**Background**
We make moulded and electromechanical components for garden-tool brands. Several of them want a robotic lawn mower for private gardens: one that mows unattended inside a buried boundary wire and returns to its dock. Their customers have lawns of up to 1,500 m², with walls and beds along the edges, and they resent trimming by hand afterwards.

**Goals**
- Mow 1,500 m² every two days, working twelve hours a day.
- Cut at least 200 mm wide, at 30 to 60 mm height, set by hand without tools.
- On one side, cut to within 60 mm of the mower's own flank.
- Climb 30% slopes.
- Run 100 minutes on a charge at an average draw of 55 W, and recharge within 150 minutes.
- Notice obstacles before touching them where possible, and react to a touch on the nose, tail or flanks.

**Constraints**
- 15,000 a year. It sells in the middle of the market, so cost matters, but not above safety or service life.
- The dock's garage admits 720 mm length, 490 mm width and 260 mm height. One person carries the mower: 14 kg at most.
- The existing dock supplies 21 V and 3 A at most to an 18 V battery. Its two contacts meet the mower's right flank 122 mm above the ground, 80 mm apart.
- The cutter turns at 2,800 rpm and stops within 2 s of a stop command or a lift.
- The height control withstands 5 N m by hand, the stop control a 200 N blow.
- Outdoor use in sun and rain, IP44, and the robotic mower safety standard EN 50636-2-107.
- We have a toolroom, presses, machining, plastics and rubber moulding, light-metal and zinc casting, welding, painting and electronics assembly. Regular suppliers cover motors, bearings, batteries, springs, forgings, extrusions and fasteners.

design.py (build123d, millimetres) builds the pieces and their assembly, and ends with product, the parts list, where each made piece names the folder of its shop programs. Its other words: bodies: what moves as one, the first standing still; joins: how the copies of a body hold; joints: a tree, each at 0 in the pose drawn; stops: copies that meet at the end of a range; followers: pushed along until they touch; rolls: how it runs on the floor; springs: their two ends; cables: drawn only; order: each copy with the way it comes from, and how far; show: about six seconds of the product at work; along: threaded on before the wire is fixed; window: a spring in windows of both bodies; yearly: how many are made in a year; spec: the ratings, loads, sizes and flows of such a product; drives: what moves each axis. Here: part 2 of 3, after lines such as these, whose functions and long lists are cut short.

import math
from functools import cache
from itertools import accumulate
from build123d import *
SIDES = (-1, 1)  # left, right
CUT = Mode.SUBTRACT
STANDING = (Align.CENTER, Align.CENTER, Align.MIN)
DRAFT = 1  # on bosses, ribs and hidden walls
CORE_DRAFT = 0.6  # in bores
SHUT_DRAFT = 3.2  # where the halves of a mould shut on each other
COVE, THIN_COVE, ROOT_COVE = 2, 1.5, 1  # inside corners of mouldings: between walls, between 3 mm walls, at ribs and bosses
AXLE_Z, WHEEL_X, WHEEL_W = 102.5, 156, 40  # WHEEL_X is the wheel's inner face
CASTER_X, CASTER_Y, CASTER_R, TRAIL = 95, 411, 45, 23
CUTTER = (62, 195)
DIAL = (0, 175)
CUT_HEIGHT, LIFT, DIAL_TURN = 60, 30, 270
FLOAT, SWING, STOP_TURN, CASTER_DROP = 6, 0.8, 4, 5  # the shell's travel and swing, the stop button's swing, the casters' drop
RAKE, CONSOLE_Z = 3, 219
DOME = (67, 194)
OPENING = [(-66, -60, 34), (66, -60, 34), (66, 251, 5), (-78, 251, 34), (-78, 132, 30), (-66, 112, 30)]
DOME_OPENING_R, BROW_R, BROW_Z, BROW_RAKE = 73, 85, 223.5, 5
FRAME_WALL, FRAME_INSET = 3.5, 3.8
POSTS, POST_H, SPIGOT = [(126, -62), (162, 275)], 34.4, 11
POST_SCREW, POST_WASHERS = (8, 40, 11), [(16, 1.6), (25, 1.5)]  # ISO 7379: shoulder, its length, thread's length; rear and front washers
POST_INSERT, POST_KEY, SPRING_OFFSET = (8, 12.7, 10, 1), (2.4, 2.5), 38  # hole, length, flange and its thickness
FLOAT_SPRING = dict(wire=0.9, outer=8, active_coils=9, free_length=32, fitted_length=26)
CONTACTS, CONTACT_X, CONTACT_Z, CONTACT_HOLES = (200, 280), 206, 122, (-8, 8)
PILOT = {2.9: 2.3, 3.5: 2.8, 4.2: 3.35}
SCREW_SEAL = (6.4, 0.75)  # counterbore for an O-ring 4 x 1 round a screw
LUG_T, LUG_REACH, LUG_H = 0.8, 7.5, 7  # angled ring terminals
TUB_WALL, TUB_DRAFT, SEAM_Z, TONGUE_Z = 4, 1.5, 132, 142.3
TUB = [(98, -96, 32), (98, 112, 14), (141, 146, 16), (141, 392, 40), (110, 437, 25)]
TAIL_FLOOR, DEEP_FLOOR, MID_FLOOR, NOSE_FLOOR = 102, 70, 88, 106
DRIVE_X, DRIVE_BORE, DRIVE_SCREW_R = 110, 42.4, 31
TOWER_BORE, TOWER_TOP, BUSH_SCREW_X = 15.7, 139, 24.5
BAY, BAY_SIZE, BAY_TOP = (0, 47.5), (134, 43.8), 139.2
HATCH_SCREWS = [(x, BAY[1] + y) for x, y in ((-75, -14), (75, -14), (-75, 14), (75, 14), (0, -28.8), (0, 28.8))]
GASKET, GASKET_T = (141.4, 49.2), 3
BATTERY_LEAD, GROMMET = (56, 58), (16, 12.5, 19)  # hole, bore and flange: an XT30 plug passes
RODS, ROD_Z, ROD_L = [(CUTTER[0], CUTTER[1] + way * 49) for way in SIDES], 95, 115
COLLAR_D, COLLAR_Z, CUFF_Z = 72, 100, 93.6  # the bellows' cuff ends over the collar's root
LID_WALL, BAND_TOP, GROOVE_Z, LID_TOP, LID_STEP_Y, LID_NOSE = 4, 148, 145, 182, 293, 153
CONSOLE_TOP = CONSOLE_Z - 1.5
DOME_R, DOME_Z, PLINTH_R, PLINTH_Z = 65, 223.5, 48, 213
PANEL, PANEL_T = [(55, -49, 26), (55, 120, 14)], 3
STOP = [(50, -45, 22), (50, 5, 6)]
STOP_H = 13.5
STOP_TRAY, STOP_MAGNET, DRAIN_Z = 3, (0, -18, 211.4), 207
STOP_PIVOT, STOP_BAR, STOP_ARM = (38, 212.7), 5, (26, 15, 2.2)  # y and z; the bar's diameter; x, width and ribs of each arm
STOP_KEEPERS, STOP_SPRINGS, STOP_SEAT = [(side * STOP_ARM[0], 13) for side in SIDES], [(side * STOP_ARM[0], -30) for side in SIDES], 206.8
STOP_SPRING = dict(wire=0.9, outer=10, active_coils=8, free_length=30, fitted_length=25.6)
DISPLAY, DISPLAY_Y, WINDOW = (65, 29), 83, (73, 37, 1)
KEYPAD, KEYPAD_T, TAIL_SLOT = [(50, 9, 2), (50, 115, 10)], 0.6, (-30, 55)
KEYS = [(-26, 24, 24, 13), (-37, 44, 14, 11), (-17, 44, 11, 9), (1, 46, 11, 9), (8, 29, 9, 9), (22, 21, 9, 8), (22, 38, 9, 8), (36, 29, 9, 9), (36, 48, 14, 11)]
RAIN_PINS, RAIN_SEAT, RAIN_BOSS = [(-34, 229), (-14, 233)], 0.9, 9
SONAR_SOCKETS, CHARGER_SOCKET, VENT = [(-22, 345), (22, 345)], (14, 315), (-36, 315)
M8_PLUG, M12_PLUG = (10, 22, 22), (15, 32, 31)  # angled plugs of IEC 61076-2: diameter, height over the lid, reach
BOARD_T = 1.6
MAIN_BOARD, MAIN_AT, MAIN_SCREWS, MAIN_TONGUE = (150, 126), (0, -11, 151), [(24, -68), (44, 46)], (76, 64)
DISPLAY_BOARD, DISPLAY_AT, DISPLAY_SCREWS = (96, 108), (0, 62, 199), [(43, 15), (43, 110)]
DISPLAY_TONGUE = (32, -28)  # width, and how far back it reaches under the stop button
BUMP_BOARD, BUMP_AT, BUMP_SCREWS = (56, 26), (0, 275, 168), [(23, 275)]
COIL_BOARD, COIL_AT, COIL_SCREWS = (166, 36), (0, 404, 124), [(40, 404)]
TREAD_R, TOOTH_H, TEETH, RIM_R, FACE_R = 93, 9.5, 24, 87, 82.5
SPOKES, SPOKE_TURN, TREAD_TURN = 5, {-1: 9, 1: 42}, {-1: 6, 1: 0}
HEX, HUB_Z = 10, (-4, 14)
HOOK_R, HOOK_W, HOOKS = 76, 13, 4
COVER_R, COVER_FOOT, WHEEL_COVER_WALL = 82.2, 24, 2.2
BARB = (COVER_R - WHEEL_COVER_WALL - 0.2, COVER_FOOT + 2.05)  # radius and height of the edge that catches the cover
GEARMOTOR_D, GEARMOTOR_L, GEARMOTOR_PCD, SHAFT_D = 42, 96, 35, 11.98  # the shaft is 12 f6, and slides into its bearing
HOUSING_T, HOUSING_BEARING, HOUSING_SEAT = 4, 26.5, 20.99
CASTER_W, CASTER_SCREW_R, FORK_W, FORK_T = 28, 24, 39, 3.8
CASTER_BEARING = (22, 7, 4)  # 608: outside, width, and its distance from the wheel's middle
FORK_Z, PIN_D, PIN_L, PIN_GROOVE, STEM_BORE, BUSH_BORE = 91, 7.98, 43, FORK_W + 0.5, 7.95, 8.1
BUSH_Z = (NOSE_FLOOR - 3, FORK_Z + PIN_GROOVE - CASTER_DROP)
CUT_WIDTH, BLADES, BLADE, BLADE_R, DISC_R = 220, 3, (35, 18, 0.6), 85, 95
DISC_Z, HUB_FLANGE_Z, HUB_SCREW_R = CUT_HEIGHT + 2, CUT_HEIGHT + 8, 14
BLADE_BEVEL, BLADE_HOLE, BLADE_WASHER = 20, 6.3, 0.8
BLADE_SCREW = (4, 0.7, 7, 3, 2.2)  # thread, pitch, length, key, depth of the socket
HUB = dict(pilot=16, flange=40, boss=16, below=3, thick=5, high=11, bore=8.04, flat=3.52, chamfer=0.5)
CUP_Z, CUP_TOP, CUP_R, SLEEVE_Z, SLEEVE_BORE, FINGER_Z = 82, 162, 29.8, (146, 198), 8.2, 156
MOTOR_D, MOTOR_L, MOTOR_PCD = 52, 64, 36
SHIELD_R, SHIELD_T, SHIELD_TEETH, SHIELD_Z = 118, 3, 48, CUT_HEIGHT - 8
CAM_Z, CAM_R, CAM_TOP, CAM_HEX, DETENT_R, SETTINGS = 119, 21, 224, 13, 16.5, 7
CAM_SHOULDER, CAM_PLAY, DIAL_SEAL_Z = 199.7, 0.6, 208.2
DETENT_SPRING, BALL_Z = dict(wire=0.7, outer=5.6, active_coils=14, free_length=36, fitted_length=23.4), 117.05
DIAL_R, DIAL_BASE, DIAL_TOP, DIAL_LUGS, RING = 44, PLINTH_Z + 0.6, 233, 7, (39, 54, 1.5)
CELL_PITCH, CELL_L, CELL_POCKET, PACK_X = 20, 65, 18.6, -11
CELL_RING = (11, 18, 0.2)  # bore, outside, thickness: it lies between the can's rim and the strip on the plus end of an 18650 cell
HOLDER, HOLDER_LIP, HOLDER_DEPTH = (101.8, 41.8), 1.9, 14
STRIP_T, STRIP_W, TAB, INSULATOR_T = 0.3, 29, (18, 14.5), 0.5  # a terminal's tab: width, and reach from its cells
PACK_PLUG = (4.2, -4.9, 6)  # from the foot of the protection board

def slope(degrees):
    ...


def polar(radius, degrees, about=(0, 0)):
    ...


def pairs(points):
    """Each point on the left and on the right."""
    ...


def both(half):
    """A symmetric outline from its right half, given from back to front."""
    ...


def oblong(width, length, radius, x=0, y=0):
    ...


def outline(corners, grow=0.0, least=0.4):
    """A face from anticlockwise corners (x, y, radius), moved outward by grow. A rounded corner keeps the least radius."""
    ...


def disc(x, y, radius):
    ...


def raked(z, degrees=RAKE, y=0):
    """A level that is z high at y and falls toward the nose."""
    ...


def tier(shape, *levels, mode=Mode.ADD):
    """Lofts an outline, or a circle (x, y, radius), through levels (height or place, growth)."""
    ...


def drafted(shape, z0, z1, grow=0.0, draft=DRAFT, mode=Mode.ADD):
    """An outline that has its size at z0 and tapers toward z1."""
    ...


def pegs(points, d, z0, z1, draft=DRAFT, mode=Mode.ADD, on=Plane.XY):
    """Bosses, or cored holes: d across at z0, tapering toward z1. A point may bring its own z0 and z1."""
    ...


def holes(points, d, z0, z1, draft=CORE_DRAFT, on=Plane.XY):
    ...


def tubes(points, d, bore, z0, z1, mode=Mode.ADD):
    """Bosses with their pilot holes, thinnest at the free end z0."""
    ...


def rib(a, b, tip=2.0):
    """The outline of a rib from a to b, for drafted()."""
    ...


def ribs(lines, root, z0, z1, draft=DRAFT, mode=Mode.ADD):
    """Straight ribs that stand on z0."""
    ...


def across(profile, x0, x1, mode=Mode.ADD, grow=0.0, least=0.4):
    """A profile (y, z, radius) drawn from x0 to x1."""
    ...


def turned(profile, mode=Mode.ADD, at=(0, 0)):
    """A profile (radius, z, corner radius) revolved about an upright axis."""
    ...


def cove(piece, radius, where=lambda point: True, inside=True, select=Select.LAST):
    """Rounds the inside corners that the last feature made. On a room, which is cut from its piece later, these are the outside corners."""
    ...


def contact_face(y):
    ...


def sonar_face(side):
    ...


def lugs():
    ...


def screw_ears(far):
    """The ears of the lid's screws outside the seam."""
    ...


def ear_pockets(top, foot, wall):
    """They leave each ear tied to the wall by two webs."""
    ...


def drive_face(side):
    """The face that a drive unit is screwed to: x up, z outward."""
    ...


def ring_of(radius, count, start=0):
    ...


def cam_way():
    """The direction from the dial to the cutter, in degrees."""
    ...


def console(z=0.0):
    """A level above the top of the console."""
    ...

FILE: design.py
def lid_body(inset=0.0):
    """The lid above its seam; with its wall as inset, the room inside it."""
    dome = lambda z: raked(DOME_Z + z, BROW_RAKE, DOME[1])
    outer, room = inset == 0, inset == LID_WALL
    with BuildPart() as body:
        tier(both(TUB), (GROOVE_Z - 8 - inset, -4.4 - inset * 0.8), (GROOVE_Z, -4.1 - inset), (LID_TOP - 4 - inset / 2, -5.2 - inset), (LID_TOP - inset, -7.4 - inset * 0.9))
        across([(LID_STEP_Y, LID_NOSE, 3), (460, LID_NOSE), (460, 200), (LID_STEP_Y - 2, 200)], -160, 160, CUT, inset)
        if room:
            cove(body, COVE, lambda p: p.Z > GROOVE_Z, False, Select.ALL)
        with BuildPart() as upper:
            if room:
                tier([(x, y, max(r, 14)) for x, y, r in OPENING], (LID_TOP - 1 - inset, -5.5 - 0.8 * inset), (raked(CONSOLE_TOP - inset), -6.5 - 0.8 * inset))
                tier(both(STOP), (console(-STOP_TRAY - inset), 2.8), (console(2), 3.1), mode=CUT)  # under the stop button's tray
                cove(upper, ROOT_COVE, lambda p: p.Z > 200, False, Select.ALL)
            else:
                tier(OPENING, (LID_TOP - 1 - inset, -5.5 - inset), (raked(CONSOLE_TOP - 2 - 0.7 * inset), -6.5 - inset), (raked(CONSOLE_TOP - inset), -8.5 - inset / 2))
                tier(both(STOP), (console(-STOP_TRAY - inset), 0.9 + inset / 2), (console(2), 1.5 + inset / 2), mode=CUT)  # the stop button sinks into this tray
                if outer:
                    cove(upper, ROOT_COVE)
        if outer:
            cove(body, COVE, lambda p: p.Z < LID_TOP + 1)
        with BuildPart() as cap:
            tier((*DOME, DOME_R), (LID_TOP - 1 - inset, -0.2 - inset), (dome(-6 - inset / 2), -1 - inset), (dome(-1 - inset), -10 - inset / 3), (dome(-inset), -24))
            if room:
                cove(cap, COVE, lambda p: p.Z > 200, False)
        if outer:
            cove(body, THIN_COVE, lambda p: p.Y > 100)
        tier((*DIAL, PLINTH_R + 1), (PLINTH_Z - 1 - inset, inset), (PLINTH_Z + 6 - inset / 2, 1.5 + inset), (PLINTH_Z + 18 - inset, 19 + inset), mode=CUT)
        with BuildPart() as plinth:
            tier((*DIAL, PLINTH_R), (PLINTH_Z - 9 - inset, 1.5 - inset), (PLINTH_Z - inset, -1 - inset))
            if room:
                cove(plinth, COVE, lambda p: p.Z > PLINTH_Z - 5, False)
        if outer:
            cove(body, ROOT_COVE, lambda p: math.dist((p.X, p.Y), DIAL) < 50 and p.Z < PLINTH_Z - 1.1)
        # the stop button's springs and arms lie in a well, which a trough drains to the rear, and its bar in a groove
        (y, z), r, near, far = STOP_PIVOT, STOP_BAR / 2, *(STOP_ARM[0] + way * (STOP_ARM[1] / 2 + 1) for way in SIDES)
        with BuildPart(mode=CUT):
            for well in (both([(far, -38, 6), (far, y + r + 2, 2), (near, y + r + 2, 2), (near, -2, 5)]), oblong(14, 34, 3, 0, -45)):
                tier(well, (raked(DRAIN_Z - inset, -1.5), 0.85 * inset), (raked(DRAIN_Z + 18, -1.5), 0.4 + 0.85 * inset))
        if outer or room:
            cove(body, ROOT_COVE, lambda p: p.Y < 50 and p.Z > 200, outer)
        across([(y - r - 0.2, z - r - 0.05, r + 0.1), (y + r + 0.2, z - r - 0.05, r + 0.1), (y + r + 0.4, z + 10), (y - r - 0.4, z + 10)], -STOP_ARM[0], STOP_ARM[0], CUT, 0.8 * inset)
        tier(oblong(8, 3, 0.8, 0, y + r), (z - 1.2 - 0.8 * inset, 0.8 * inset), (z + 10, 0.2 + 0.8 * inset), mode=CUT)  # room for the mark of the bar's gate
    return body.part


def lid_bosses():
    """Where the display board and the bump sensor board hang: x, y, foot, root."""
    display = [(x, y, DISPLAY_AT[2] + BOARD_T, CONSOLE_TOP - 2.5 - y * slope(RAKE)) for x, y in pairs(DISPLAY_SCREWS)]
    return display + [(x, y, BUMP_AT[2] + BOARD_T, LID_TOP - LID_WALL + 0.5) for x, y in pairs(BUMP_SCREWS)]


def make_chassis_lid():
    sockets = [(x, y, SLEEVE_Z[1] + 2, DOME_Z - 3 - (y - DOME[1]) * slope(BROW_RAKE)) for x, y in RODS]
    bearing = CAM_SHOULDER + CAM_PLAY
    with BuildPart() as lid:
        tier(both(TUB), (SEAM_Z, 3.2), (BAND_TOP - 1, 2.9), (BAND_TOP, 1.9))
        screw_ears(GROOVE_Z - 1)
        cove(lid, ROOT_COVE)
        ear_pockets(GROOVE_Z - 1, SEAM_Z, 6.6)
        # the band's lead-in clears the roots of the tub's ears
        tier(both(TUB), (SEAM_Z, 1.5), (SEAM_Z + 1.1, 0.4), (GROOVE_Z, 0.2), mode=CUT)
        add(lid_body())
        cove(lid, THIN_COVE, lambda p: abs(p.Z - BAND_TOP) < 0.01)
        cove(lid, ROOT_COVE, lambda p: abs(p.Z - GROOVE_Z) < 0.01, select=Select.ALL)
        add(lid_body(LID_WALL), mode=CUT)
        with BuildPart():
            ribs([((-134.5, y), (134.5, y)) for y in (328, 362)], 2.4, LID_NOSE - LID_WALL + 0.5, GROOVE_Z - 4)
        cove(lid, ROOT_COVE, lambda p: 320 < p.Y < 370 and abs(p.X) < 135)
        turned([(0, bearing), (11.2, bearing), (12.8, PLINTH_Z - 1), (0, PLINTH_Z - 1)], at=DIAL)  # the dial's bearing
        cove(lid, THIN_COVE, lambda p: math.dist((p.X, p.Y), DIAL) < 14)
        with BuildPart():
            # sockets of the guide rods, the stop button's spring seats and the bosses that keep it down
            tubes(sockets, 13.2, 8.6, 0, 0)
            pegs(STOP_SPRINGS, 11, DRAIN_Z - 2, STOP_SEAT)
            tubes(STOP_SPRINGS, 7.6, 4, STOP_SEAT + 4, STOP_SEAT)
            pegs(STOP_KEEPERS, 6.3, DRAIN_Z - 1, STOP_PIVOT[1])
            pegs(STOP_KEEPERS, 6.6, DRAIN_Z - 1, STOP_PIVOT[1] - 11.1)
            pegs([(x, y, z - RAIN_BOSS, z - 1.5) for x, y, z in rain_pins()], 9, 0, 0, -DRAFT)
            tubes(lid_bosses(), 6.6, PILOT[2.9], 0, 0)
        with BuildPart(mode=CUT):
            pegs([p[:2] for p in lugs()], 4.8, GROOVE_Z, SEAM_Z, CORE_DRAFT)
            # the dial's shaft has a seat for its O-ring
            turned([(0, bearing), (8.7, bearing), (8.3, bearing + 0.7), (8.22, DIAL_SEAL_Z), (9.55, DIAL_SEAL_Z), (9.59, PLINTH_Z - 0.4), (10, PLINTH_Z), (0, PLINTH_Z)], at=DIAL)
            ribs([(polar(DIAL_R + 0.6, 90, DIAL), polar(PLINTH_R + 0.5, 90, DIAL))], 1.2, PLINTH_Z + 0.1, PLINTH_Z - 0.5, 10)  # the mark that the dial is read by
            pegs(STOP_KEEPERS, PILOT[2.9] + 0.05, STOP_PIVOT[1], STOP_PIVOT[1] - 9.4, 0.5)
            pegs([(0, PANEL[1][1] - 1)], 7, 0.5, -0.6, 45, on=Plane(console()))  # room for the mark of the panel's gate
            # display window, slot for the keypad's tail, rain electrodes, sockets of the shell's leads
            drafted(oblong(DISPLAY[0] + 5, DISPLAY[1] + 5, 2, 0, DISPLAY_Y), 206, 218)
            drafted(oblong(3, 12, 1, *TAIL_SLOT), 208, 218)
            pegs([(x, y, z - RAIN_SEAT, z + 2) for x, y, z in rain_pins()], 9, 0, 0, -45)
            pegs([(x, y, z, z - RAIN_SEAT - SCREW_SEAL[1]) for x, y, z in rain_pins()], SCREW_SEAL[0], 0, 0, CORE_DRAFT)
            pegs([(x, y, z, z - RAIN_BOSS) for x, y, z in rain_pins()], 4.4, 0, 0, 0.5)
            pegs([CHARGER_SOCKET, VENT], 12.3, LID_NOSE, LID_NOSE - LID_WALL, CORE_DRAFT)
            pegs(SONAR_SOCKETS, 8.3, LID_NOSE, LID_NOSE - LID_WALL, CORE_DRAFT)
    return lid.part


def rain_pins():
    return [(x, y, round(CONSOLE_TOP - y * slope(RAKE), 1)) for x, y in RAIN_PINS]


def make_lid_seal():
    with BuildPart() as seal:
        path = outline(both(TUB), -1.95).outer_wire()
        sweep(Plane(path @ 0, z_dir=path % 0) * disc(0, 0, 1.75), path)
    return seal.part


def make_console_panel():
    with BuildPart() as panel:
        tier(both(PANEL), (0, 0), (1, -0.1), (PANEL_T, -1.4))
        tier(both(STOP), (0, 0.9), (PANEL_T, 1), mode=CUT)
        extrude(Pos(0, 0, PANEL_T) * outline(both(KEYPAD), 0.2), -KEYPAD_T, mode=CUT)
        extrude(Pos(0, DISPLAY_Y, PANEL_T) * outline(oblong(*WINDOW[:2], 3), 0.2), -KEYPAD_T - WINDOW[2], mode=CUT)
        extrude(outline(oblong(DISPLAY[0] + 3, DISPLAY[1] + 3, 1.5, 0, DISPLAY_Y)), PANEL_T, mode=CUT)
        extrude(outline(oblong(3, 12, 1, *TAIL_SLOT)), PANEL_T, mode=CUT)
    return panel.part


def make_display_window():
    with BuildPart() as pane:
        with BuildSketch():
            RectangleRounded(*WINDOW[:2], 3)
        extrude(amount=WINDOW[2])
    return pane.part


def make_keypad():
    with BuildPart() as keypad:
        extrude(outline(both(KEYPAD)), KEYPAD_T)
        extrude(outline(oblong(*DISPLAY, 1.5, 0, DISPLAY_Y)), KEYPAD_T, mode=CUT)
        extrude(Sketch([outline(oblong(w, h, 3, x, y)) for x, y, w, h in KEYS]), KEYPAD_T + 0.5)
    return keypad.part


def make_lcd():
    height = CONSOLE_TOP - (DISPLAY_Y + 16) * slope(RAKE) - DISPLAY_AT[2] - BOARD_T - 0.5
    with BuildPart() as lcd:
        Box(DISPLAY[0] + 10, DISPLAY[1] + 11, 6, align=STANDING)
        Box(DISPLAY[0] + 3, DISPLAY[1] + 3, height, align=STANDING)
    return lcd.part


def stop_rim():
    """The plane of the button's rim, which lies on the tray's floor when the button is down."""
    pivot = Pos(0, *STOP_PIVOT)
    return pivot * Rot(-STOP_TURN, 0, 0) * pivot.inverse() * console(-STOP_TRAY)


def stop_body(inset=0.0):
    top = PANEL_T + STOP_H
    with BuildPart() as body:
        tier(both(STOP), (console(-2 - inset), -0.9 * inset), (console(PANEL_T + 2), -0.55 - inset), (console(top - 1.2 - inset * 0.6), -5 - inset), (console(top - inset), -6.6 - inset * 0.6))
        if not inset:
            split(bisect_by=Plane(stop_rim()))
    return body.part


def make_stop_button():
    """It swings on a bar at the end of two arms under the console panel, so it goes down wherever it is hit. Nothing of it passes through the lid."""
    (y, z), r, (arm_x, width, web), (*magnet_at, magnet) = STOP_PIVOT, STOP_BAR / 2, STOP_ARM, STOP_MAGNET
    front, roof, seat = STOP[1][1], CONSOLE_TOP + PANEL_T + STOP_H, STOP_SEAT + STOP_SPRING["fitted_length"]
    with BuildPart() as button:
        add(stop_body())
        add(stop_body(2.4), mode=CUT)
        for x in (-arm_x, arm_x):
            edges = [x + way * (width - web) / 2 for way in SIDES]
            drafted(oblong(width, y - front + 1, 0, x, (y + front - 1) / 2), z, z - r)
            for edge in edges:
                tier(rib((edge, front - 1), (edge, y), web), (z, 0), (console(-0.4), -0.08))
            # the arm's root, and two gussets inside the cap
            drafted(oblong(width + 0.6, 2.3, 0, x, front - 1.25), CONSOLE_TOP + 1, z - r, draft=CORE_DRAFT)
            add([loft([Pos(0, 0, h) * outline(rib((edge, rear), (edge, nose), t)) for h, rear, nose, t in levels], ruled=True, mode=Mode.PRIVATE)
                 for edge in edges for levels in [((z - r + 0.5, 1, front - 1, 1.2), (CONSOLE_TOP + 5, -7, front - 0.9, 1.45), (roof - 1.5, -14, front - 7, 1.7))]])
        pegs([(y, z)], STOP_BAR, -arm_x - width / 2 - 0.3, arm_x + width / 2 + 0.3, 0, on=Plane.YZ)
        for x, slot_y in STOP_KEEPERS:
            drafted(oblong(6.9, 8, 3.4, x, slot_y), z, z - r, draft=-DRAFT, mode=CUT)
        pegs(STOP_SPRINGS, 11, seat, roof, -DRAFT)
        tubes(STOP_SPRINGS, 7.6, 4, seat - 4, seat)
        pegs([magnet_at], 11.5, magnet, roof - 0.5, -DRAFT)
        with BuildPart():  # ribs carry a blow on the cap out to its rim
            ribs([*(((x, STOP[0][1]), (x, front)) for x in (-10, 0, 10)), ((-STOP[0][0], magnet_at[1]), (STOP[0][0], magnet_at[1]))], 1.7, roof + 2, CONSOLE_TOP + 5)
            add(stop_body(1.2), mode=Mode.INTERSECT)
        holes([magnet_at], 8.2, magnet, magnet + 4)
        holes([magnet_at], 6.6, magnet + 4, roof - 1.6)
    return button.part


def make_battery_hatch():
    """Six stand-offs set the gasket's squeeze."""
    half = [(82, -25.7, 6), (82, 25.7, 6), (30, 25.7, 20), (0, 37, 12), (-30, 25.7, 20)]
    with BuildPart() as hatch:
        drafted([(BAY[0] + way * x, BAY[1] + way * y, r) for way in (1, -1) for x, y, r in half], -2, -5)
        pegs(HATCH_SCREWS, 8, -2, 0)
        ribs([*(((-BAY_SIZE[0] / 2, BAY[1] + y), (BAY_SIZE[0] / 2, BAY[1] + y)) for y in (-12, 0, 12)), ((0, BAY[1] - 22), (0, BAY[1] + 22))], 1.8, -5, -8)
        holes(HATCH_SCREWS, 4, 0, -5)
    return hatch.part


def gasket_outline():
    return oblong(*GASKET, 6, *BAY)


def make_hatch_gasket():
    """It seals the bay and presses the pack against the bay's roof."""
    with BuildPart() as gasket:
        extrude(outline(gasket_outline()), GASKET_T)
    return gasket.part


def cell_places():
    return [((k - 2) * CELL_PITCH, row * CELL_PITCH / 2) for k in range(5) for row in SIDES]


def tap_holes():
    return [((k - 1.5) * CELL_PITCH, 0) for k in range(4)]


def make_cell_holder():
    """Each cell has a pocket of its own. Between two lips its end lies open, and the strips are welded on from outside."""
    rim, r = HOLDER_LIP + HOLDER_DEPTH, HOLDER[1] / 2 - CELL_PITCH / 2
    with BuildPart() as holder:
        drafted(oblong(*HOLDER, r), rim, 0, 0, CORE_DRAFT)
        chamfer(holder.edges().group_by(Axis.Z)[0], 0.8)  # it clears the rounded corners of the bay's roof
        drafted(oblong(HOLDER[0] + 4, STRIP_W + 1.2, 0), 0, HOLDER_LIP, draft=3, mode=CUT)
        holes(cell_places(), CELL_POCKET, HOLDER_LIP, rim, -0.5)
        holes(tap_holes(), 6.4, HOLDER_LIP, rim, -0.5)
        holes([*((x, way * 17.5) for x, _ in tap_holes() for way in SIDES), *pairs([(2 * CELL_PITCH + 7.5, 0)])], 3.6, rim, HOLDER_LIP, 0.5)
    return holder.part


def link_outline():
    return oblong(STRIP_W, STRIP_W, 3)


def terminal_outline():
    """It joins a pair of cells, and its tab reaches past the holder's end."""
    half = [(-4.5, STRIP_W / 2, 2), (4.5, STRIP_W / 2, 2), (4.5, TAB[0] / 2, 2), (TAB[1], TAB[0] / 2, 2)]
    return [*((x, -y, r) for x, y, r in half), *half[::-1]]


def insulator_outline():
    return oblong(HOLDER[0], STRIP_W + 0.6, 8)


def flat_piece(corners, thickness):
    with BuildPart() as piece:
        extrude(outline(corners), thickness)
    return piece.part


def make_cell_link():
    return flat_piece(link_outline(), STRIP_T)


def make_cell_terminal():
    return flat_piece(terminal_outline(), STRIP_T)


def make_pack_insulator():
    return flat_piece(insulator_outline(), INSULATOR_T)


def make_protection_board():
    with BuildPart() as module:
        Box(1.6, 20, CELL_L - 1.5, align=(Align.MIN, Align.CENTER, Align.MIN))
        with Locations(*[(2.4, 5, z) for z in (12, 25, 38, 51)]):
            Box(1.6, 8, 7)
        with Locations(PACK_PLUG):  # XT30 socket and plug
            Box(5.2, 10.2, 24, align=STANDING)
    return module.part


def bare_board(size, at, screws, tongue=None):
    with BuildPart() as board:
        extrude(outline(board_outline(size, at, tongue)), BOARD_T)
        holes([(x - at[0], y - at[1]) for x, y in pairs(screws)], 3.2, 0, BOARD_T, 0)
    return board.part


def board_outline(size, at, tongue=None):
    """A tongue (width, y of its end) stands out from the rear or the front edge."""
    x, y = size[0] / 2, size[1] / 2
    if not tongue:
        return both([(x, -y, 3), (x, y, 3)])
    half, end = tongue[0] / 2, tongue[1] - at[1]
    return both([(half, end, 3), (half, -y, 3), (x, -y, 3), (x, y, 3)] if end < 0 else [(x, -y, 3), (x, y, 3), (half, y, 3), (half, end, 3)])


def make_main_board():
    return bare_board(MAIN_BOARD, MAIN_AT, MAIN_SCREWS, MAIN_TONGUE)


def make_display_board():
    return bare_board(DISPLAY_BOARD, DISPLAY_AT, DISPLAY_SCREWS, DISPLAY_TONGUE)


def make_bump_sensor_board():
    return bare_board(BUMP_BOARD, BUMP_AT, BUMP_SCREWS)


def make_boundary_coil_board():
    return bare_board(COIL_BOARD, COIL_AT, COIL_SCREWS)


# ---------------------------------------------------------------- Drive wheels and casters; z runs outward along each axle

def hexagon(across_flats):
    return [polar(across_flats / math.sqrt(3), 60 * k) for k in range(6)]


def make_gearmotor_case():
    r = GEARMOTOR_D / 2
    with BuildPart() as case:
        turned([(0, -GEARMOTOR_L), (r - 3, -GEARMOTOR_L), (r - 0.5, 2.5 - GEARMOTOR_L), (r - 0.5, -50), (r - 2, -50), (r - 2, -48), (r, -48), (r, -0.6), (r - 0.6, 0),
                (11, 0), (11, 2), (SHAFT_D / 2 + 0.03, 2), (SHAFT_D / 2 + 0.03, -14), (0, -14)])
        holes(ring_of(GEARMOTOR_PCD / 2, 4), 3, 0, -8, 0)
    return case.part


def make_gearmotor_shaft():
    start, end = (WHEEL_X - DRIVE_X + z for z in HUB_Z)
    with BuildPart() as shaft:
        turned([(0, -13.9), (SHAFT_D / 2, -13.9), (SHAFT_D / 2, start - 1.3), (SHAFT_D / 2 - 0.2, start - 0.5), (0, start - 0.5)])
        extrude(Pos(0, 0, start - 0.5) * outline(hexagon(HEX)), end - start + 0.5)
        holes([(0, 0)], 5, end, end - 12, 0)
    return shaft.part


def make_axle_housing():
    """It carries the gearmotor, and a bearing next to the wheel."""
    seat = HOUSING_BEARING
    with BuildPart() as housing:
        drafted((0, 0, 27), 0, HOUSING_T)
        with BuildPart(mode=Mode.PRIVATE) as ear:
            drafted(oblong(19, 11, 5.4, DRIVE_SCREW_R - 4), 0, HOUSING_T)
        with PolarLocations(0, 4, 45):
            add(ear.part)
        turned([(0, 1), (15, 1), (15, HOUSING_T), (14.1, HOUSING_T, 0.5), (13.6, seat + 9.5), (0, seat + 9.5)])
        for a in range(45, 360, 90):
            loft([Pos(0, 0, z) * outline(rib(polar(12, a), polar(r, a), t)) for z, r, t in ((HOUSING_T, 26, 2.8), (seat + 4, 14.5, 1.8))])
        turned([(0, 0), (11.4, 0), (11.08, 0.4), (10.4, seat - 2.5), (9.4, seat - 2.5), (9.2, seat), (HOUSING_SEAT / 2, seat), (HOUSING_SEAT / 2, seat + 9), (10.9, seat + 9.5), (0, seat + 9.5)], CUT)
        turned([(22.25, 0), (24.45, 0), (24.35, 1.15), (22.35, 1.15)], CUT)  # for the O-ring 45 x 1.5
        holes(ring_of(DRIVE_SCREW_R, 4, 45), 4.2, HOUSING_T, 0, 3)
        holes(ring_of(GEARMOTOR_PCD / 2, 4), 3.7, HOUSING_T, 0, 3)
        holes(ring_of(GEARMOTOR_PCD / 2, 4), SCREW_SEAL[0], 0, SCREW_SEAL[1], 3)
    return housing.part


def make_shaft_seal():
    with BuildPart() as seal:
        turned([(5.9, 0), (10.5, 0), (10.5, 4), (9.3, 4), (9.3, 1.2), (7, 1.2), (6.8, 3.4), (5.9, 3.4)])
    return seal.part


def make_wheel_rim():
    (inner, outer), lip, plate = HUB_Z, WHEEL_W - 3, 3.8
    with BuildPart() as rim:
        turned([(0, inner), (8.8, inner), (9, 0), (FACE_R, 0), (FACE_R, 3), (RIM_R, 3), (RIM_R - 0.4, lip), (FACE_R + 0.5, lip), (FACE_R + 0.1, 6.4),
                (HOOK_R + 5.3, 6.4), (HOOK_R + 5.2, plate), (9, plate), (8.7, outer + 3.5), (0, outer + 3.5)])
        with BuildPart(mode=Mode.PRIVATE) as spoke:
            loft([Pos(0, 0, z) * outline(rib((r, 0), (RIM_R - 2, 0), t)) for z, r, t in ((3, 7.5, 2.8), (outer + 3, 7.6, 2.4))])
            loft([Pos(0, 0, z) * outline(rib((r, 0), (RIM_R - 2, 0), t)) for z, r, t in ((outer + 3, 30, 2.4), (COVER_FOOT, 60, 2.2))])
        with PolarLocations(0, 3 * HOOKS, 15):
            add(spoke.part)
        turned([(46.6, 3), (49.4, 3), (49.1, outer), (46.9, outer)])
        tier(hexagon(HEX + 0.1), (inner, 0.5), (inner + 0.6, 0.16), (outer, 0), mode=CUT)
        holes([(0, 0)], 5.5, outer, outer + 4)
        # tapered hooks for the cover, each over the window that moulds its barb
        barb, catch = BARB
        with BuildPart(mode=Mode.PRIVATE) as hook:
            extrude(Plane.XZ * outline([(HOOK_R - 2.8, 3), (HOOK_R, 3), (HOOK_R + 0.25, catch), (barb, catch), (barb - 0.05, catch + 0.6), (barb - 2, catch + 4), (HOOK_R - 2, catch + 4)]), HOOK_W, both=True)
            drafted(oblong(20, HOOK_W, 0, HOOK_R), 3, catch + 4, draft=SHUT_DRAFT, mode=Mode.INTERSECT)
        with BuildPart(mode=Mode.PRIVATE) as window:
            drafted(oblong(5.2, HOOK_W + 1, 0, HOOK_R + 2.5), 0, plate, draft=CORE_DRAFT)
        with PolarLocations(0, HOOKS):
            add(hook.part)
            add(window.part, mode=CUT)
    return rim.part


def make_wheel_tread():
    half, lip = WHEEL_W / 2, WHEEL_W - 3
    flank = lambda g: [(TREAD_R - 2, 7 + g), (TREAD_R + 1.5, 3.5 + g, 4), (TREAD_R + TOOTH_H + g, 1.4 + g)]
    tooth = lambda g: outline([*((r, -w, *bend) for r, w, *bend in flank(g)), *flank(g)[::-1]])
    with BuildPart() as tread:
        turned([(FACE_R, 0), (TREAD_R - 0.3, 0, 1), (TREAD_R, half), (TREAD_R - 0.3, WHEEL_W, 1), (FACE_R, WHEEL_W), (FACE_R, lip), (RIM_R - 0.4, lip), (RIM_R, 3), (FACE_R, 3)])
        for row, edge in enumerate((WHEEL_W, 0)):
            with BuildPart(mode=Mode.PRIVATE) as lug:
                loft([Pos(0, 0, half) * tooth(0), Pos(0, 0, edge) * tooth(-0.25)])
                inward = math.copysign(1, half - edge)
                extrude(Plane.XZ * outline([(TREAD_R - 3, edge), (TREAD_R + 12, edge), (TREAD_R + 12, edge + 3.5 * inward)]), 10, both=True, mode=CUT)
            with PolarLocations(0, TEETH, row * 180 / TEETH):
                add(lug.part)
    return tread.part


def cover_pockets():
    """A slot between the two bars of each spoke, and a sector between the spokes."""
    slot = [(26.5, -8.5, 3), (72, -5, 3), (72, 5, 3), (26.5, 8.5, 3)]
    sector = [(30, 0, 3), (67, -29.5, 4), (76.5, 0, 72), (67, 29.5, 4)]
    return [(slot, 0), (sector, 180 / SPOKES)]


def make_wheel_cover():
    face, deep, bore = WHEEL_W + 0.5, 5, COVER_R - WHEEL_COVER_WALL
    with BuildPart() as cover:
        for inset, mode in ((0, Mode.ADD), (WHEEL_COVER_WALL, CUT)):
            with BuildPart(mode=mode):
                turned([(0, COVER_FOOT), (COVER_R - inset, COVER_FOOT), (COVER_R - 0.2 - inset, face - inset, 0 if inset else 1.5), (21 - inset, face - inset),
                        (18.5 - inset, face + 5.5 - inset, 0 if inset else 1), (0, face + 5.5 - inset)])
                for corners, turn in cover_pockets():
                    with BuildPart(mode=Mode.PRIVATE) as pocket:
                        tier(corners, (face - deep - inset, 0.7 * inset - 1.4), (face + 0.5, 0.7 * inset + 0.1))
                    with PolarLocations(0, SPOKES, turn):
                        add(pocket.part, mode=CUT)
        # the bead that the rim's hooks catch
        turned([(bore - 0.1, COVER_FOOT), (bore + 1, COVER_FOOT), (bore + 1, COVER_FOOT + 2.3), (bore - 0.8, COVER_FOOT + 1.9), (bore - 0.8, COVER_FOOT + 1.4)])
    return cover.part

def make_caster_wheel_half():
    half, wall, seat, shoulder = CASTER_W / 2, 2.8, CASTER_BEARING[0] / 2, sum(CASTER_BEARING[1:])
    sector = [(14, 0, 4), (25.5, -23.5, 2), (39.5, 0, 34), (25.5, 23.5, 2)]
    with BuildPart() as wheel:
        turned([(0, 0), (CASTER_R, 0), (CASTER_R - 0.6, half, 4.5), (39, half), (38.5, half - 1), (8, half - 1), (7.5, half + 1), (0, half + 1)])
        with BuildPart(mode=Mode.PRIVATE) as pocket:
            tier(sector, (half - 3.5, -0.8), (half, 0))
        with PolarLocations(0, 3):
            add(pocket.part, mode=CUT)
        with BuildPart(mode=CUT):
            turned([(seat + 2.6, 0), (CASTER_R - wall, 0), (CASTER_R - wall - 0.5, half - 3.6, 1), (seat + 2.8, half - 3.6)])
            with BuildPart(mode=Mode.PRIVATE) as dent:
                tier(sector, (half - 6.3, 1.6), (half, 2.2))
            with PolarLocations(0, 3):
                add(dent.part, mode=CUT)
            pegs(ring_of(CASTER_SCREW_R, 3), 11, 0, half, -DRAFT, CUT)
            pegs(ring_of(CASTER_SCREW_R, 3, 60), 6.6, 0, half, -DRAFT, CUT)
        # the bearing goes in from the inner face, and the hub's lip shields its seal
        turned([(0, 0), (seat + 0.4, 0), (seat + 0.3, CASTER_BEARING[2] - 0.6), (seat - 0.1, CASTER_BEARING[2]), (seat - 0.1, shoulder), (seat - 1.5, shoulder), (seat - 1.8, shoulder + 0.5), (0, shoulder + 0.5)], CUT)
        holes([(0, 0)], 8.7, shoulder, half + 1)
        holes(ring_of(CASTER_SCREW_R, 3), 6.2, 3.5, half, -DRAFT)
        holes(ring_of(CASTER_SCREW_R, 3), 3.3, 3.5, 0)
        holes(ring_of(CASTER_SCREW_R, 3, 60), PILOT[2.9], 0, 10.5, 0.5)
    return wheel.part


def fork_leg():
    top = FORK_Z + 6
    return [(-TRAIL - 14, CASTER_R - 11, 10.5), (-TRAIL + 7, CASTER_R - 11, 10.5), (12.6, top - 8, 6), (12.5, top), (-20, top, 6)]


def make_caster_fork():
    """Drawn about its swivel, with z from the ground."""
    half, top = FORK_W / 2, FORK_Z + 6
    with BuildPart() as fork:
        across(fork_leg(), -half - 1, half + 1)
        tier(oblong(FORK_W, 100, 0), *((z, (CASTER_R - z) * slope(CORE_DRAFT)) for z in (20, top)), mode=Mode.INTERSECT)
        room = [(half - FORK_T + 0.5, 20), (half - FORK_T - 0.4, top - FORK_T, 2)]
        extrude(Plane.XZ * outline(both(room)), 50, both=True, mode=CUT)
        turned([(0, FORK_Z), (7.3, FORK_Z), (7.5, top), (7.4, BUSH_Z[0] - 1), (6.6, BUSH_Z[0]), (0, BUSH_Z[0])])
        turned([(0, FORK_Z), (4.4, FORK_Z), (STEM_BORE / 2, FORK_Z + 0.5), (STEM_BORE / 2, BUSH_Z[0]), (0, BUSH_Z[0])], CUT)
        holes([(-TRAIL, CASTER_R)], 8.2, -half - 1, half + 1, 0, Plane.YZ)
    return fork.part


def make_swivel_bush():
    """The caster's stem turns in it, and drops in it when the mower is lifted. Two screws free it from below."""
    (foot, top), r = BUSH_Z, TOWER_BORE / 2 - 0.08
    with BuildPart() as bush:
        drafted(oblong(2 * BUSH_SCREW_X + 10, 10, 4.9), NOSE_FLOOR, foot)
        pegs([(0, 0)], 22, NOSE_FLOOR, foot)
        turned([(0, NOSE_FLOOR), (r, NOSE_FLOOR), (r - 0.17, top - 0.5), (r - 0.7, top), (0, top)])
        turned([(8.3, foot - 4.5), (10.2, foot - 4.5), (10.4, foot), (8.1, foot)])  # a collar keeps grit from the stem
        holes([(0, 0)], BUSH_BORE, foot, top, 0)
        holes(pairs([(BUSH_SCREW_X, 0)]), 4.2, foot, NOSE_FLOOR)
    return bush.part


def pin_profile(groove=True, stock=0.0):
    r = PIN_D / 2 + stock
    notch = [(r, PIN_GROOVE), (3.5, PIN_GROOVE), (3.5, PIN_GROOVE + 0.95), (r, PIN_GROOVE + 0.95)] if groove else []
    return [(0, -2.4), (5.6, -2.4), (6, -2), (6, 0), (r, 0), *notch, (r, PIN_L - 0.6), (3.5, PIN_L), (0, PIN_L)]


def make_caster_pin():
    """One pin serves as swivel stem and as axle; its groove takes a DIN 6799 clip."""
    with BuildPart() as pin:
        turned(pin_profile())
    return pin.part


# ---------------------------------------------------------------- Cutter and height setting; z from the ground, at the highest setting

def d_shape(d, flat):
    """A shaft's section with one flat, that far from the axis."""
    with BuildSketch() as section:
        Circle(d / 2)
        with Locations((flat + d, 0)):
            Rectangle(2 * d, 2 * d, mode=CUT)
    return section.sketch.faces()[0]


def cup_radius(z):
    return CUP_R + (z - CUP_Z) * slope(DRAFT)


def make_motor_cup():
    rods = [(x - CUTTER[0], y - CUTTER[1]) for x, y in RODS]
    flange, way = CUP_TOP - 3.5, cam_way() + 180
    with BuildPart() as cup:
        turned([(0, CUP_Z), (CUP_R, CUP_Z, 3), (cup_radius(CUP_TOP), CUP_TOP), (0, CUP_TOP)])
        tier([(0, -68, 9), (50, 0, 35), (0, 68, 9), (-50, 0, 35)], (flange, -0.1), (CUP_TOP, 0))
        cove(cup, THIN_COVE)
        with BuildPart():
            for end in SLEEVE_Z:
                pegs(rods, 14.4, CUP_TOP, end)
            for x, y in rods:
                loft([Pos(0, 0, z) * outline(rib((0, math.copysign(r, y)), (0, y), t)) for z, r, t in ((CUP_TOP, 30, 2.6), (SLEEVE_Z[1] - 2, 43, 2))])
        cove(cup, ROOT_COVE, lambda p: abs(p.Y) > 31 and p.Z < CUP_TOP + 0.1)
        # the finger that rides on the cam
        span = math.dist(CUTTER, DIAL) - CAM_R + 6
        finger = both([(2.1, FINGER_Z, 2.05), (2.2, CUP_TOP), (1.8, CUP_TOP + 10)])
        with BuildPart():
            extrude(Rot(0, 0, way) * (Plane.YZ.offset(28) * outline(finger)), span - 28)
            tier((0, 0, span), (FINGER_Z, -0.3), (CUP_TOP, -0.2), (CUP_TOP + 10, -0.5), mode=Mode.INTERSECT)
        turned([(0, CUP_Z + 3), (CUP_R - 3, CUP_Z + 3, THIN_COVE), (cup_radius(CUP_TOP + 22) - 3, CUP_TOP + 22), (0, CUP_TOP + 22)], CUT)
        holes(rods, SLEEVE_BORE, *SLEEVE_Z, 0)
        turned([(22.35, CUP_Z + 1.85), (24.35, CUP_Z + 1.85), (24.45, CUP_Z + 3), (22.25, CUP_Z + 3)], CUT)  # for the O-ring 45 x 1.5
        holes([(0, 0)], 22.2, CUP_Z, CUP_Z + 3, 0)
        holes(ring_of(MOTOR_PCD / 2, 4, 45), 4.5, CUP_Z, CUP_Z + 3, 0)
    return cup.part


def bellows_line():
    """The inner skin of the bellows, from its lower cuff to its upper one. The folds are soft enough for the cutter to sink by its weight."""
    low, high, folds = COLLAR_Z + 0.5, SLEEVE_Z[0], 5
    waves = [(39.2 if k % 2 else 32.2, low + (high - low) * k / (2 * folds)) for k in range(1, 2 * folds)]
    return [(COLLAR_D / 2 - 0.2, CUFF_Z), (COLLAR_D / 2 - 0.3, low), *waves, (cup_radius(high) - 0.3, high), (cup_radius(high) - 0.2, high + 8)]


def make_bellows():
    with BuildPart() as bellows:
        line = bellows_line()
        turned([*line, *((r + 1.5, z) for r, z in reversed(line))])
        for (r, z), way in ((line[0], 1), (line[-1], -1)):  # a bead on each cuff keeps its clamp on
            turned([(r + 1, z), (r + 2.4, z), (r + 2.4, z + 1.2 * way), (r + 1, z + 1.3 * way)][::way])
    return bellows.part


def clamp_band(radius):
    with BuildPart() as band:
        Cylinder(radius + 1, 4.6, align=STANDING)
        with Locations((radius + 2, 0)):
            Box(4, 6, 4.6, align=STANDING)
        Cylinder(radius, 4.6, align=STANDING, mode=CUT)
    return band.part


def make_cutter_motor_case():
    r, base = MOTOR_D / 2, CUP_Z + 3
    with BuildPart() as case:
        turned([(4.03, CUP_Z + 0.5), (11, CUP_Z + 0.5), (11, base), (r - 0.8, base), (r, base + 0.8), (r, base + 10), (r - 0.6, base + 10), (r - 0.6, base + MOTOR_L - 10), (r, base + MOTOR_L - 10),
                (r, base + MOTOR_L, 2), (0, base + MOTOR_L), (0, base + MOTOR_L - 4), (4.03, base + MOTOR_L - 4), (4.03, base + 50), (14.4, base + 50), (14.4, base + 12), (4.03, base + 12)])
        holes(ring_of(MOTOR_PCD / 2, 4, 45), 4, base, base + 8, 0)
    return case.part


def make_cutter_motor_rotor():
    """The hub is clamped against the collar of its shaft."""
    base, end, collar = CUP_Z + 3, HUB_FLANGE_Z - 2.7, HUB_FLANGE_Z + HUB["high"]
    with BuildPart() as rotor:
        turned([(0, collar), (5.5, collar), (5.5, CUP_Z), (4, CUP_Z), (4, base + 12.1), (14, base + 12.1), (14, base + 49.9), (4, base + 49.9), (4, base + MOTOR_L - 5), (0, base + MOTOR_L - 5)])
        extrude(Pos(0, 0, end) * d_shape(8, 3.5), collar - end)
        holes([(0, 0)], 5, end, end + 11, 0)
    return rotor.part


def shield_top():
    return [(SHIELD_R, SHIELD_Z), (SHIELD_R - 1.4, DISC_Z + 11 + SHIELD_T, 4.5), (36, CUP_Z)]


def make_blade_shield():
    """It rises and falls with the disc. Its comb reaches below the blades all round: grass passes between the teeth, a finger does not."""
    rim, t = SHIELD_Z, SHIELD_T
    with BuildPart() as shield:
        turned([(11.2, CUP_Z - t), (36, CUP_Z - t), (SHIELD_R - t - 1.3, DISC_Z + 11, 2), (SHIELD_R - t + 0.3, rim), *shield_top(), (11.2, CUP_Z)])
        turned([(9.4, CUP_Z - 7), (11, CUP_Z - 7), (11.3, CUP_Z), (9.5, CUP_Z)])  # a labyrinth round the hub
        with BuildPart(mode=Mode.PRIVATE) as gap:
            loft([Pos(0, 0, z) * outline(oblong(8, w, 0, SHIELD_R - 1)) for z, w in ((rim, 7.5), (DISC_Z + 5, 5.5))])
        with Locations(*[Rot(0, 0, 180 + 360 / SHIELD_TEETH * k) for k in range(2, SHIELD_TEETH - 1)]):  # the plain stretch, on the left, takes the gate
            add(gap.part, mode=CUT)
        holes(ring_of(MOTOR_PCD / 2, 4, 45), 4.5, CUP_Z - t, CUP_Z, 0)
    return shield.part


def make_disc_hub():
    """z = 0 is the face that the disc lies on."""
    pilot, flange, boss, c = HUB["pilot"] / 2, HUB["flange"] / 2, HUB["boss"] / 2, HUB["chamfer"]
    with BuildPart() as hub:
        turned([(0, -HUB["below"]), (pilot - c, -HUB["below"]), (pilot, c - HUB["below"]), (pilot, 0, 0.5), (flange - c, 0), (flange, c), (flange, HUB["thick"] - c), (flange - c, HUB["thick"]),
                (boss, HUB["thick"], 0.5), (boss, HUB["high"] - c), (boss - c, HUB["high"]), (0, HUB["high"])])
        extrude(Pos(0, 0, -HUB["below"]) * d_shape(HUB["bore"], HUB["flat"]), HUB["below"] + HUB["high"], mode=CUT)
        holes(ring_of(HUB_SCREW_R, 3, 60), 4, 0, HUB["thick"], 0)
    return hub.part


def make_blade_disc():
    z, hub = DISC_Z, HUB_FLANGE_Z
    with BuildPart() as plate:
        turned([(8.6, hub), (8.15, hub - 0.6), (8.1, hub - 3), (24, hub - 3), (30, z), (DISC_R, z, 3), (DISC_R + 0.08, z + 7), (DISC_R - 2.6, z + 7), (DISC_R - 2.8, z + 3), (31, z + 3), (25, hub)])
        for a in range(0, 360, 60):
            drafted(rib(polar(26, a), polar(DISC_R - 1.5, a), 2.2), z + 2.5, z + 6)
        pegs(ring_of(BLADE_R, BLADES), 11, z + 2, z + 8)
        holes(ring_of(BLADE_R, BLADES), 5, z, z + 8, 0)
        holes(ring_of(HUB_SCREW_R, 3, 60), 4.5, hub - 3, hub, 0)
    return plate.part


def blade_outline():
    """About its pivot; the tip reaches the cutting circle."""
    tip = CUT_WIDTH / 2 - BLADE_R
    return oblong(*BLADE[:2], 0, tip - BLADE[0] / 2)


def make_blade():
    half, t = BLADE[1] / 2, BLADE[2]
    with BuildPart() as blade:
        extrude(outline(blade_outline()), t)
        for side in SIDES:
            across([(side * half, 0), (side * half, t), (side * (half - t / slope(BLADE_BEVEL)), t)], -20, 30, CUT)
        holes([(0, 0)], BLADE_HOLE, 0, t, 0)
    return blade.part


def blade_screw_profile(rolled=True):
    """z = 0 is the shoulder, which clamps the washer to the insert."""
    d, pitch, length, *_ = BLADE_SCREW
    blank = round(d - 0.65 * pitch, 2) / 2
    shank = [(blank, pitch), (d / 2, pitch), (d / 2, length)] if rolled else [(blank, length)]
    return [(0, -3.8), (4.4, -3.8), (5, -3.2), (5, -1.2), (3, -1.2), (3, 0), (blank, 0), *shank, (0, length)]


def make_blade_screw():
    key, depth = BLADE_SCREW[3:]
    with BuildPart() as screw:
        turned(blade_screw_profile())
        extrude(Pos(0, 0, blade_screw_profile()[0][1]) * outline(hexagon(key)), depth, mode=CUT)
    return screw.part


def make_height_cam():
    """A helical ramp on the dial's shaft. The cup's finger lies along +x; turning anticlockwise lets it down."""
    lead, past = LIFT * 360 / DIAL_TURN, 10
    inner = CAM_R - 2.8
    lean = math.atan(lead / (2 * math.pi * inner))
    top = FINGER_Z + 2.1 - 2.1 / math.cos(lean)  # the ramp under the finger's middle
    with BuildPart() as cam:
        helix = Edge.make_helix(lead, lead * (DIAL_TURN + 2 * past) / 360, CAM_R - 2, (0, 0, top - lead * (DIAL_TURN + past) / 360))
        start = (helix @ 0).Z
        ramp = Solid.sweep(Plane.XZ * outline([(inner - 1, start - 36), (CAM_R + 1, start - 36), (CAM_R + 1, start), (inner - 1, start)]), Wire([helix]), is_frenet=True)
        add(ramp.rotate(Axis.Z, -DIAL_TURN - past))
        # the lug that ends the travel both ways
        edge = math.degrees(math.asin(2.25 / inner))
        lug = [polar(inner - 4, edge), polar(CAM_R + 6, edge), polar(CAM_R + 6, 45), polar(CAM_R + 6, 360 - DIAL_TURN - edge), polar(inner - 4, 360 - DIAL_TURN - edge)]
        tier(lug, (CAM_Z, 0.1), (FINGER_Z + 8, -0.35))
        turned([(inner - 0.3, CAM_Z + 1), (CAM_R + 0.7, CAM_Z + 1), (CAM_R + 0.7, FINGER_Z + 9), (inner + 0.2, FINGER_Z + 9)], Mode.INTERSECT)
        turned([(0, CAM_Z - 10), (9.5, CAM_Z - 10), (9.9, CAM_Z - 9.4), (10, CAM_Z, ROOT_COVE), (CAM_R + 1, CAM_Z), (CAM_R + 1, CAM_Z + 2.8), (10.2, CAM_Z + 2.8, THIN_COVE),
                (9.4, CAM_SHOULDER), (8.1, CAM_SHOULDER), (7.98, DIAL_BASE - 0.2), (7.6, DIAL_BASE + 0.4), (0, DIAL_BASE + 0.4)])
        cove(cam, THIN_COVE, lambda p: abs(p.Z - CAM_Z - 2.8) < 0.01 and math.hypot(p.X, p.Y) < inner)
        turned([(CAM_R + 0.3, CAM_Z), (CAM_R + 2, CAM_Z), (CAM_R + 2, FINGER_Z + 9), (CAM_R - 0.2, FINGER_Z + 9)], CUT)
        tier(hexagon(CAM_HEX), (DIAL_BASE + 0.4, 0.05), (CAM_TOP - 0.6, -0.04), (CAM_TOP, -0.5))
        turned([(0, CAM_Z - 10), (7.3, CAM_Z - 10), (6.5, CAM_SHOULDER - 5, 2), (5.2, CAM_SHOULDER - 2.5, 2), (5.05, CAM_TOP - 13.2, ROOT_COVE), (0, CAM_TOP - 13.2)], CUT)
        holes([(0, 0)], PILOT[4.2], CAM_TOP, CAM_TOP - 11.2, 0.5)
        pegs([polar(DETENT_R, 180 - k * DIAL_TURN / (SETTINGS - 1)) for k in range(SETTINGS)], 4.6, CAM_Z, CAM_Z + 1.4, 45, CUT)
    return cam.part


def make_height_dial():
    base, floor, ring = DIAL_BASE, DIAL_TOP - RING[2], DIAL_SEAL_Z + 2.8
    with BuildPart() as dial:
        for inset, skirt, mode in ((0, 0, Mode.ADD), (2.2, 3.6, CUT)):  # the skirt bears a hand that forces the dial against its stop
            with BuildPart(mode=mode):
                turned([(0, base), (DIAL_R - skirt, base), (DIAL_R - 0.4 - skirt, base + 5.5 - 0.75 * skirt), (32.5 - skirt / 2, base + 9 - skirt), (29.5 - inset, floor - 0.5 - inset), (0, floor - 0.5 - inset)])
                with BuildPart(mode=Mode.PRIVATE) as lug:
                    tier([(24, -4.5), (DIAL_R, -6.5), (DIAL_R, 6.5), (24, 4.5)], (base + 2, 0.5 - inset), (DIAL_TOP, -1.3 - inset))
                    turned([(0, base), (DIAL_R - 0.8 - skirt, base), (DIAL_R - 1.8 - skirt, base + 11.5 - inset * 0.7), (28, DIAL_TOP - 0.6 - inset * 1.6), (0, DIAL_TOP - 0.6 - inset * 1.6)], Mode.INTERSECT)
                with PolarLocations(0, DIAL_LUGS):
                    add(lug.part)
        turned([(0, floor - 1), (29.4, floor - 1), (28.6, DIAL_TOP), (0, DIAL_TOP)])
        holes([(0, 0)], RING[1], DIAL_TOP, floor, 0)
        turned([(RING[1] / 2 - 2.4, floor - 0.6), (RING[1] / 2, floor - 0.6), (RING[1] / 2, floor), (RING[1] / 2 - 2.8, floor)], CUT)  # room for the mark of the ring's gate
        # the hub ends in a ring that keeps the seal in its seat
        turned([(0, ring), (9.3, ring), (9.35, base), (10.4, base), (10.7, floor - 1), (0, floor - 1)])
        holes([(0, 0)], 16.4, ring, base + 0.6)
        tier(hexagon(CAM_HEX), (base + 0.6, 0.14), (CAM_TOP, 0.04), mode=CUT)
        holes([(0, 0)], 4.6, CAM_TOP, floor, 0)
        holes([(0, 0)], 11, floor, CAM_TOP + 2.5)
    return dial.part


def make_scale_ring():
    """Set against the measured height of the blades; one tick for each 5 mm."""
    with BuildPart() as ring:
        turned([(RING[0] / 2, 0), (RING[1] / 2 - 0.1, 0), (RING[1] / 2 - 0.1, RING[2] - 0.1), (RING[1] / 2 - 0.5, RING[2] + 0.3), (RING[0] / 2, RING[2] + 0.3)])
        with Locations((0, 0, RING[2] + 0.3)), PolarLocations(sum(RING[:2]) / 4, SETTINGS, 0, -DIAL_TURN, endpoint=True):
            Box(4.5, 1.2, 0.8, mode=CUT)
    return ring.part


def make_dial_cap():
    """A rubber plug that is prised out to reach the dial's screw."""
    r = RING[0] / 2 - 0.15
    with BuildPart() as cap:
        turned([(0, 0), (4.3, 0), (4.3, -3), (5.3, -3), (5.72, -2.3), (5.75, 0), (r, 0), (r, RING[2], 0.5), (0, RING[2] + 0.5)])
    return cap.part


# ---------------------------------------------------------------- Standard parts

def screw(d, length, head, height, pointed=False):
    tip = [(0.1 * d, -length), (d / 2, 0.8 * d - length)] if pointed else [(0.38 * d, -length), (d / 2, 0.12 * d - length)]
    with BuildPart() as part:
        turned([(0, -length), *tip, (d / 2, 0), (head / 2, 0), (head / 2, height * 0.45), (head * 0.33, height), (0, height)])
    return part.part


def tapping_screw(d, length):
    return screw(d, length, 1.9 * d, 0.83 * d, True)


def button_screw(d, length):
    return screw(d, length, 1.9 * d, 0.55 * d)


def tube(bore, outside, length, z=0):
    with BuildPart() as part:
        turned([(bore / 2, z), (outside / 2, z), (outside / 2, z + length), (bore / 2, z + length)])
    return part.part


def rod(d, length, edge):
    with BuildPart() as part:
        Cylinder(d / 2, length, align=STANDING)
        chamfer(part.edges().filter_by(GeomType.CIRCLE), edge)
    return part.part


def nut(d, across_flats, height):
    with BuildPart() as part:
        extrude(outline(hexagon(across_flats)), height)
        holes([(0, 0)], d, 0, height, 0)
    return part.part


def o_ring(bore, cord):
    with BuildPart() as part:
        Torus((bore + cord) / 2, cord / 2)
    return part.part


def e_clip():
    with BuildPart() as part:
        turned([(3.5, 0), (7, 0), (7, 0.9), (3.5, 0.9)])
        with Locations((6, 0)):
            Box(12, 5.8, 2, mode=CUT)
    return part.part


def lock_nut(d, across_flats, height):
    with BuildPart() as part:
        add(nut(d, across_flats, 0.8 * d))
        turned([(d / 2, 0.8 * d), (0.47 * across_flats, 0.8 * d), (0.4 * across_flats, height), (d / 2, height)])
    return part.part


def ring_terminal(d):
    """Its barrel stands beside the nut, along +x."""
    with BuildPart() as part:
        extrude(outline(oblong(LUG_REACH + 1.6, 3.2, 1.5, LUG_REACH / 2 + 0.8)), LUG_T)
        Cylinder(d, LUG_T, align=STANDING)
        pegs([(LUG_REACH, 0)], 3, 0, LUG_H, 0)
        holes([(0, 0)], d + 0.3, 0, LUG_T, 0)
    return part.part


def panel_socket(d):
    with BuildPart() as part:
        turned([(0, -5), (0.3 * d, -5), (0.3 * d, -11), (d / 2, -11), (d / 2, 11), (0, 11)])
        extrude(outline(hexagon(d + 5)), 3.5)
    return part.part


def angled_plug(d, size):
    """Its lead leaves along +x."""
    r, top, reach = size[0] / 2, *size[1:]
    with BuildPart() as part:
        turned([(d / 2, 4), (r, 4), (r, 13), (r - 1, 14), (r - 1, top, 2), (0, top), (0, 11), (d / 2, 11)])
        pegs([(0, top - r)], 2 * r - 2.4, 0, reach, 3, on=Plane.YZ)
    return part.part


def shoulder_screw():
    """z = 0 is the underside of the head."""
    d, length, threaded = POST_SCREW
    with BuildPart() as part:
        turned([(0, -length - threaded), (2.4, -length - threaded), (3, 0.6 - length - threaded), (3, -length), (d / 2, -length), (d / 2, 0), (6.5, 0), (6.5, 5.5, 0.6), (0, 5.5)])
        extrude(Pos(0, 0, 5.5) * outline(hexagon(4)), -3.3, mode=CUT)
    return part.part


def flanged_insert():
    d, length, flange, thickness = POST_INSERT
    with BuildPart() as part:
        turned([(3, -length), (d / 2, -length), (d / 2, -thickness), (flange / 2, -thickness), (flange / 2, 0), (3, 0)])
    return part.part


def grommet():
    hole, bore, flange = (d / 2 for d in GROMMET)
    with BuildPart() as part:
        turned([(bore, -1.5), (flange - 0.8, -1.5), (flange, 0), (hole, 0), (hole, 3), (flange, 3), (flange - 0.8, 4.5), (bore, 4.5)])
    return part.part


def vent_plug():
    with BuildPart() as part:
        turned([(3, -11), (6, -11), (6, 0), (8.5, 0), (8.5, 6, 1.5), (0, 6), (0, 4), (3, 4)])
    return part.part


def cell():
    with BuildPart() as part:
        turned([(0, 0), (8.8, 0), (9.2, 0.5), (9.2, CELL_L - 0.7), (8.8, CELL_L - 0.2), (6.5, CELL_L - 0.2), (6.5, CELL_L - 1.2), (4.5, CELL_L - 1.2), (4.5, CELL_L), (0, CELL_L)])
    return part.part


def ball(d):
    with BuildPart() as part:
        Sphere(d / 2)
    return part.part


def coil(spring):
    return tube(spring["outer"] - 2 * spring["wire"], spring["outer"], spring["fitted_length"])


def make_stop_spring():
    return coil(STOP_SPRING)


def make_float_spring():
    return coil(FLOAT_SPRING)


def make_detent_spring():
    return coil(DETENT_SPRING)


# ---------------------------------------------------------------- Places

UPSIDE_DOWN = Rot(180, 0, 0)


def down(points, z=0.0):
    """Places of screws driven from above; a point may bring its own height."""
    return [Pos(x, y, own[0] if own else z) for x, y, *own in points]


def up(points, z=0.0):
    return [at * UPSIDE_DOWN for at in down(points, z)]


drives = [drive_face(side).location for side in SIDES]
axles = [at * Rot(0, 0, SPOKE_TURN[side]) for at, side in zip(drives, SIDES)]
wheels = [at * Pos(0, 0, WHEEL_X - DRIVE_X) for at in axles]
swivels = [Pos(side * CASTER_X, CASTER_Y) for side in SIDES]
caster_axles = [Plane((side * CASTER_X, CASTER_Y - TRAIL, CASTER_R), (0, 0, -1), (side, 0, 0)).location for side in SIDES]
caster_halves = [at * flip for at in caster_axles for flip in (Pos(), Rot(0, 0, 60) * UPSIDE_DOWN)]
caster_pins = [*(at * Pos(0, 0, FORK_Z) for at in swivels), *(at * UPSIDE_DOWN * Pos(0, 0, -FORK_W / 2) for at in caster_axles)]
cutter = Pos(*CUTTER)
blade_pivots = [cutter * Rot(0, 0, 360 / BLADES * k) * Pos(BLADE_R, 0, DISC_Z) for k in range(BLADES)]
dial = Pos(*DIAL) * Rot(0, 0, cam_way())
contacts = [contact_face(y).location for y in CONTACTS]
contact_lugs = [at * Pos(CONTACT_HOLES[1], 0, -FRAME_WALL) * Rot(0, 180, 0) for at in contacts]
rain_lugs = [at * Pos(0, 0, RAIN_BOSS) * Rot(0, 0, 90) for at in up(rain_pins())]
sonars = [sonar_face(side).location * Rot(0, 0, 180) for side in SIDES]
pack = Pos(BAY[0] + PACK_X, BAY[1], DEEP_FLOOR + 0.4)
protection = pack * Pos(HOLDER[0] / 2, 0, HOLDER_LIP + 1.5)
pack_h = 2 * HOLDER_LIP + CELL_L
pack_ends = [pack, pack * Pos(0, 0, pack_h) * UPSIDE_DOWN]
strip_z = (HOLDER_LIP + CELL_L, HOLDER_LIP - STRIP_T)  # on top, below
cells = [pack * Pos(x, y, HOLDER_LIP) * (Pos(0, 0, CELL_L) * UPSIDE_DOWN if k // 2 % 2 else Pos()) for k, (x, y) in enumerate(cell_places())]
post_top = SEAM_Z + POST_H
post_end = post_top - POST_SCREW[1]
spring_half = FLOAT_SPRING["fitted_length"] / 2

if __name__ == "__main__":
    board_screw, caster_screw, shell_screw = tapping_screw(2.9, 9.5), tapping_screw(2.9, 13), tapping_screw(3.5, 13)
    short_screw, lid_screw = tapping_screw(4.2, 13), tapping_screw(4.2, 25)
    m3_screw, m4_screw, m4_short, m5_screw = button_screw(3, 10), button_screw(4, 12), button_screw(4, 8), button_screw(5, 12)
    m5_washer, stop_washer, (rear_washer, front_washer) = tube(5.3, 10, 1), tube(3.2, 9, 0.8), (tube(8.4, *size) for size in POST_WASHERS)
    m3_nut, m4_nut, panel_nut, m3_lug, m4_lug = lock_nut(3, 5.5, 4), lock_nut(4, 7, 5), nut(12, 18, 6), ring_terminal(3), ring_terminal(4)
    m4_insert, m6_insert, magnet, guide_rod = tube(4, 5, 6, -6), flanged_insert(), rod(8, 4, 0.2), rod(8, ROD_L, 0.8)
    inner_6801, outer_6801, inner_608, outer_608 = tube(12, 14.9, 5), tube(15, 21, 5), tube(8, 12.5, CASTER_BEARING[1]), tube(12.6, *CASTER_BEARING[:2])
    m8_socket, m8_plug, m8_nut, electrode = panel_socket(8), angled_plug(8, M8_PLUG), nut(8, 13, 4), button_screw(4, 16)
    clip, battery_cell, cell_ring, flange_ring, screw_ring = e_clip(), cell(), tube(*CELL_RING), o_ring(45, 1.5), o_ring(4, 1)
